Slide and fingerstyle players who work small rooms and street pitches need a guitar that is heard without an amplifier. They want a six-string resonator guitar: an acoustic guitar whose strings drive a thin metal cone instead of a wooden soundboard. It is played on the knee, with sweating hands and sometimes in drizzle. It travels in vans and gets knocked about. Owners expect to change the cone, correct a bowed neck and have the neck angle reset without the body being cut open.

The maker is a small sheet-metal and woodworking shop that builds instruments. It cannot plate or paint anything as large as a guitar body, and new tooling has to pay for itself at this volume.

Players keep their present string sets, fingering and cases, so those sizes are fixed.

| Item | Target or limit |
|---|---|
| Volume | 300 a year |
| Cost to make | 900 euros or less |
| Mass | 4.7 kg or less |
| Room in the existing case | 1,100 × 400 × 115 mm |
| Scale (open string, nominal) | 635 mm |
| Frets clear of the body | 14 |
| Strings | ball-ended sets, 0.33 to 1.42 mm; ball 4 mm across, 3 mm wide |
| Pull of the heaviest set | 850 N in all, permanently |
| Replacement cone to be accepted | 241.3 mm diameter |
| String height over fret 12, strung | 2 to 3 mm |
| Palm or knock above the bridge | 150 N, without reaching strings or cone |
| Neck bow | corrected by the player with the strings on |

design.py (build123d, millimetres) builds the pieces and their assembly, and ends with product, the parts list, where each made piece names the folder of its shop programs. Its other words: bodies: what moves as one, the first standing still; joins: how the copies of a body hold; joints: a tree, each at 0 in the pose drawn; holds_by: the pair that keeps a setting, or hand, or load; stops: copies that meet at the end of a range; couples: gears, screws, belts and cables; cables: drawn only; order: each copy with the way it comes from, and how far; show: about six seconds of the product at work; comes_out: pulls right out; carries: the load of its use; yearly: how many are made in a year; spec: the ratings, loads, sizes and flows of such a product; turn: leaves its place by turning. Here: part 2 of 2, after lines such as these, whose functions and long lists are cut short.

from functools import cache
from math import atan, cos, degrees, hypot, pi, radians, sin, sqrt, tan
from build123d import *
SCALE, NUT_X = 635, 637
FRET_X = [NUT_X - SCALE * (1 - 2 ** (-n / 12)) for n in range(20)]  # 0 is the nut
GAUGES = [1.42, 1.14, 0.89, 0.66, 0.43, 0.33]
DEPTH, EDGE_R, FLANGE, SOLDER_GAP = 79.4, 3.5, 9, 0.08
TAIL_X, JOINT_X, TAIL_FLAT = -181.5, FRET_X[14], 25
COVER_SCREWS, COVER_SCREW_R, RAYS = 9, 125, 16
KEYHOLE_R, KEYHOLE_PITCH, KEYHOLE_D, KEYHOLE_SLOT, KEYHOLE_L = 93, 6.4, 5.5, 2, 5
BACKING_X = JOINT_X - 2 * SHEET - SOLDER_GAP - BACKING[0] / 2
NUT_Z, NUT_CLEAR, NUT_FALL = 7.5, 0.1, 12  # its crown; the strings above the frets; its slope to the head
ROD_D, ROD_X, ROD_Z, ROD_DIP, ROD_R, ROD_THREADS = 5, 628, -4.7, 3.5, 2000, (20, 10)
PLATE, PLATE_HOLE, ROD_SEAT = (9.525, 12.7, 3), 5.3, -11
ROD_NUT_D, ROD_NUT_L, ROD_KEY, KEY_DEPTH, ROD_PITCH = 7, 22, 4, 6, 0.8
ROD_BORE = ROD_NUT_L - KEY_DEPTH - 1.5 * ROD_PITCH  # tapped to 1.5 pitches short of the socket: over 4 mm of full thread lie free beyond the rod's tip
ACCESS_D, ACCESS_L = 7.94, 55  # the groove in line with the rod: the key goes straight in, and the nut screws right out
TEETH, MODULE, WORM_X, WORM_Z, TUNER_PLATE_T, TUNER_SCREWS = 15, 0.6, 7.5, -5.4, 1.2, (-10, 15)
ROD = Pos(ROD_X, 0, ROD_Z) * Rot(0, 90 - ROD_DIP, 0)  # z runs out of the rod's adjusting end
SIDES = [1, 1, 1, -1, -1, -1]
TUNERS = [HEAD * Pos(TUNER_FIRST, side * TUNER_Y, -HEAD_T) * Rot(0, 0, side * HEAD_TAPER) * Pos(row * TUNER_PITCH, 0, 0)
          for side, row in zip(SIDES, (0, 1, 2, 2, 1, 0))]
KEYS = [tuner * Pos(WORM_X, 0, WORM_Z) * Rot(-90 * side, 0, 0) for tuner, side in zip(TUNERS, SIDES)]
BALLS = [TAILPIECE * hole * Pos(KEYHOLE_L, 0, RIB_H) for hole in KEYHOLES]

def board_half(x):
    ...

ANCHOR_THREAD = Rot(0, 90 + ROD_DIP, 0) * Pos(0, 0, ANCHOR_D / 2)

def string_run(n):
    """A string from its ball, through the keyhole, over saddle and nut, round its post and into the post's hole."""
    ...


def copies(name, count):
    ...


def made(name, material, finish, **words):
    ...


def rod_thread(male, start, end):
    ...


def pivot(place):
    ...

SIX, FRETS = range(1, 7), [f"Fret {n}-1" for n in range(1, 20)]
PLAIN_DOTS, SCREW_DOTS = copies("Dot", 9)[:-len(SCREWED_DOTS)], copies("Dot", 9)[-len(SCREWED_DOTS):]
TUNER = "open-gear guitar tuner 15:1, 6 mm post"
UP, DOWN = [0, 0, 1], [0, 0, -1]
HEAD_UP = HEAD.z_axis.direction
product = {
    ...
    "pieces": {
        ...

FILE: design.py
        **made("Truss rod", "steel C45", "zinc steel", threads=rod_thread(True, ROD, ROD * Pos(0, 0, -ROD_THREADS[0]))),
        **made("Truss nut", "free-cutting steel 11SMnPb30", "zinc steel", threads=rod_thread(False, Pos(), Pos(0, 0, ROD_BORE))),
        **made("Truss anchor", "mild steel S235", "zinc steel"), **made("Truss plate", "mild steel S235", "zinc steel"),
        **made("Filler strip", "maple", "maple"), **made("Shield", "nickel silver", "nickel silver"),

        **made("Fingerboard", "rosewood", "#3a3032 rosewood"),
        **made("Nut", "melamine", "#f1e8cf plastic"),
        **{f"Fret {n}": {"bought": f"fret wire 2.3 x 1.1, barbed tang for a 0.6 slot, radiused, {2 * board_half(FRET_X[n]):.1f} long", "material": "nickel silver", "finish": "nickel silver"} for n in range(1, 20)},
        "Dot": {"bought": "pearl inlay dot 6.35 x 1.5", "material": "acrylic", "finish": "white plastic"},
        "Tuner base": {"bought": TUNER, "material": "steel", "finish": "nickel"},
        "Tuner post": {"bought": TUNER, "material": "brass", "finish": "nickel"},
        "Tuner worm": {"bought": TUNER, "material": "steel", "finish": "nickel"},
        "Tuner knob": {"bought": TUNER, "material": "ABS", "finish": "black plastic"},
        "Bushing": {"bought": "knurled press-in tuner bushing 8.7 x 6", "material": "brass", "finish": "nickel"},
        "Ball end": {"bought": "ball end of a guitar string, 4 x 3", "material": "brass", "finish": "brass"},  # comes twisted into its string
        "Strap button": {"bought": "guitar strap button 12 x 9", "material": "brass", "finish": "brass"},
        "Shield pin": {"bought": "escutcheon nail 1.2 x 8", "material": "brass", "finish": "nickel"},
        "Tuner screw": {"bought": "TAPPING 2.2x9.5"},
        "Cover screw": {"bought": "TAPPING 2.2x6.5"}, "Rest screw": {"bought": "ISO7045 M2x5"},
        "Rest nut": {"bought": "self-clinching nut M2, shank 0.76, for sheet from 0.8", "material": "steel", "finish": "zinc steel",
                     "threads": [{"male": False, "d": 2, "pitch": 0.4, "from": [0, 0, 1.5], "to": [0, 0, -0.76]}]},
        "Biscuit screw": {"bought": "TAPPING 2.9x6.5"}, "Biscuit washer": {"bought": "ISO7089 M3"},
        "Tail screw": {"bought": "WOOD 4x50"}, "Stick screw": {"bought": "WOOD 3x30"}, "Board screw": {"bought": "WOOD 3x16"},
        "Post screw": {"bought": "WOOD 3x40"},
    },
    "bodies": {"frame": [], "truss nut": ["Truss nut-1"], **{f"key {n}": [f"Tuner worm-{n}", f"Tuner knob-{n}"] for n in SIX}, **{f"post {n}": [f"Tuner post-{n}"] for n in SIX}},
    "joins": [
        *[[a, b, "solder"] for a, b in (("Soundwell-1", "Top-1"), ("Top-1", "Side-1"), ("Back-1", "Side-1"))],  # soft-soldered laps
        *[[copy, "Neck-1", "glue"] for copy in ("Neck stick-1", "Filler strip-1", "Fingerboard-1", "Nut-1", "Shield-1")],
        *[["Tail block-1", other, "glue"] for other in ("Side-1", "Top-1", "Back-1")],  # bedded in epoxy
        ["Backing plate-1", "Top-1", "glue"],  # bedded in epoxy
        *[[a, b, "glue"] for a, b in (("Saddle-1", "Biscuit-1"), ("Biscuit-1", "Cone-1"), ("Felt pad-1", "Tailpiece-1"))],
        *[[copy, "Neck stick-1", "glue"] for copy in copies("Shim", 2)],
        *[[copy, "Fingerboard-1", "glue"] for copy in FRETS],  # pressed home on their barbs; thin glue then seals the open-ended slots
        *[[copy, "Fingerboard-1", "glue"] for copy in copies("Dot", 9)],
        *[[copy, "Coverplate-1", "press"] for copy in copies("Rest nut", 4)],
        ["Truss rod-1", "Truss anchor-1", "glue"],  # thread locker
        *[[copy, "Neck-1", "press"] for copy in copies("Bushing", 6)],
        *[[copy, "Neck-1", "press"] for copy in copies("Shield pin", 2)],  # driven as nails
        ["Cone-1", "Soundwell-1", "rests"],  # not its weight but the strings hold it down, with about 80 N
    ],
    "joints": [
        # each worm locks itself against its wheel
        *[{"name": f"key {n}", "type": "hinge", "on": "frame", "moves": f"key {n}", **pivot(KEYS[n - 1]), "holds_by": [f"Tuner worm-{n}", f"Tuner base-{n}"]} for n in SIX],
        *[{"name": f"post {n}", "type": "hinge", "on": "frame", "moves": f"post {n}", **pivot(TUNERS[n - 1])} for n in SIX],
        # 0 is the nut drawn tight: turned further it stays on its plate, and draws the rod through as the neck straightens
        {"name": "truss", "type": "screw", "on": "frame", "moves": "truss nut", **pivot(ROD), "pitch": ROD_PITCH,
         "range": [0, 360 * -(ROD_SEAT + PLATE[2]) / ROD_PITCH], "comes_out": True, "holds_by": ["Truss nut-1", "Truss plate-1"]},
    ],
    "stops": [{"joint": "truss", "at": 0, "between": ["Truss nut-1", "Truss plate-1"]}],
    "couples": [{"follows": f"post {n}", "drive": f"key {n}", "ratio": -SIDES[n - 1] / TEETH, "between": [f"Tuner post-{n}", f"Tuner worm-{n}"]} for n in SIX],
    # the strings pull 850 N in all and wind up on their posts; the four bass ones are bronze-wound steel; drawn plain, with one turn
    "cables": [{"d": d, "finish": "brass" if d > 0.5 else "steel", "through": string_run(n)} for n, d in enumerate(GAUGES)],
    "order": [
        {"put": ["Back-1"]},
        {"put": ["Side-1"], "from": UP, "travel": 20},
        {"group": "top", "steps": [{"put": ["Top-1"]}, {"put": ["Soundwell-1"], "from": DOWN, "travel": 20}]},
        {"put": ["@top"], "from": UP, "travel": 40},
        {"put": ["Tail block-1"], "turn": {"at": [TAIL_X + 26.5, 0, DEPTH - EDGE_R], "axis": [0, 1, 0], "angle": -64}, "path": [[0, 0, -20], [130, 0, 0], [0, 0, 90]]},
        {"put": ["Backing plate-1"], "path": [[0, 0, -35], [-BACKING_X, 0, 0], [0, 0, 70]]},
        {"group": "neck", "steps": [
            {"put": ["Neck-1"]},
            {"group": "rod", "steps": [{"put": ["Truss rod-1"]},
                                       {"put": ["Truss anchor-1"], "from": list(-ANCHOR_THREAD.z_axis.direction), "travel": 15},
                                       {"put": ["Truss plate-1"], "from": list(ROD.z_axis.direction), "travel": 15}]},
            {"put": ["@rod"], "from": UP, "travel": 30},
            {"put": ["Filler strip-1"], "from": UP, "travel": 15},
            {"put": ["Neck stick-1"], "from": [-1, 0, 0], "travel": 35},
            {"put": copies("Shim", 2), "from": UP, "travel": 10},
            {"put": ["Fingerboard-1"], "from": UP, "travel": 10},
            {"put": PLAIN_DOTS, "from": UP, "travel": 10},
            {"put": FRETS, "from": UP, "travel": 10},
            {"put": ["Nut-1"], "from": UP, "travel": 15},
            {"put": ["Truss nut-1"], "from": list(ROD.z_axis.direction), "travel": ACCESS_L},
            {"put": copies("Bushing", 6) + ["Shield-1"], "from": list(HEAD_UP), "travel": 15},
            {"put": copies("Shield pin", 2), "from": list(HEAD_UP), "travel": 15},
            *[{"put": [f"Tuner {part}-{n}" for part in ("base", "post", "worm", "knob")], "from": list(-HEAD_UP), "travel": 35} for n in SIX],
            {"put": copies("Tuner screw", 12), "from": list(-HEAD_UP), "travel": 20}]},
        {"put": ["@neck"], "from": [1, 0, 0], "travel": 470},
        *[{"put": [f"Sound post-{n}"], "path": [[-way * 60, 45, 0], [0, 0, 90]]} for n, way in ((1, 1), (2, -1))],
        {"put": ["Stick screw-1"] + copies("Board screw", 2) + copies("Post screw", 2), "from": UP, "travel": 75},
        {"group": "resonator", "steps": [
            {"put": ["Biscuit-1"]}, {"put": ["Saddle-1"], "from": UP, "travel": 10}, {"put": ["Cone-1"], "from": DOWN, "travel": 10},
            {"put": ["Biscuit washer-1"], "from": DOWN, "travel": 35}, {"put": ["Biscuit screw-1"], "from": DOWN, "travel": 40}]},
        {"put": ["@resonator"], "from": UP, "travel": 45},
        {"group": "cover", "steps": [{"put": ["Coverplate-1"]}, {"put": copies("Rest nut", 4), "from": DOWN, "travel": 10}]},
        {"put": ["@cover"], "from": UP, "travel": 25},
        {"put": copies("Cover screw", COVER_SCREWS), "from": UP, "travel": 15},
        {"group": "tail", "steps": [{"put": ["Tailpiece-1"]}, {"put": ["Felt pad-1"], "from": DOWN, "travel": 10}]},
        {"put": ["@tail"], "from": UP, "travel": 65},
        {"put": ["Strap button-1"], "from": [-1, 0, 0], "travel": 10},
        {"put": ["Tail screw-1"], "from": [-1, 0, 0], "travel": 55},
        *[{"put": [f"Ball end-{n}"], "path": [list(ball.x_axis.direction * (0.25 - KEYHOLE_L)), [0, 0, 20]]} for n, ball in zip(SIX, BALLS)],
        # last, once the action is set
        {"put": ["Hand rest-1"], "from": UP, "travel": 25},
        {"put": copies("Rest screw", 4), "from": UP, "travel": 25},
        {"put": SCREW_DOTS, "from": UP, "travel": 10},
    ],
    "show": [{"move": {f"key {n}": -720 for n in pair}, "seconds": 2} for pair in ((1, 6), (2, 5), (3, 4))],
    "carries": [{"on": ["Saddle-1"], "newtons": 120}, {"on": ["Hand rest-1"], "newtons": 150}],
    "spec": {"size": [None, 355.6, None], "grams": 4030,
             # the two ends of the same strings: these loads act together and balance through heel, top and stick
             "loads": [{"on": "Neck-1", "newtons": 850, "way": [-1, 0, 0], "at": [NUT_X, 0, DEPTH + NUT_Z]},
                       {"on": "Tailpiece-1", "newtons": 850, "way": [1, 0, 0.08], "at": [TAIL_X + KEYHOLE_R + KEYHOLE_L, 0, DEPTH + BALLS[2].position.Z]}]},
}
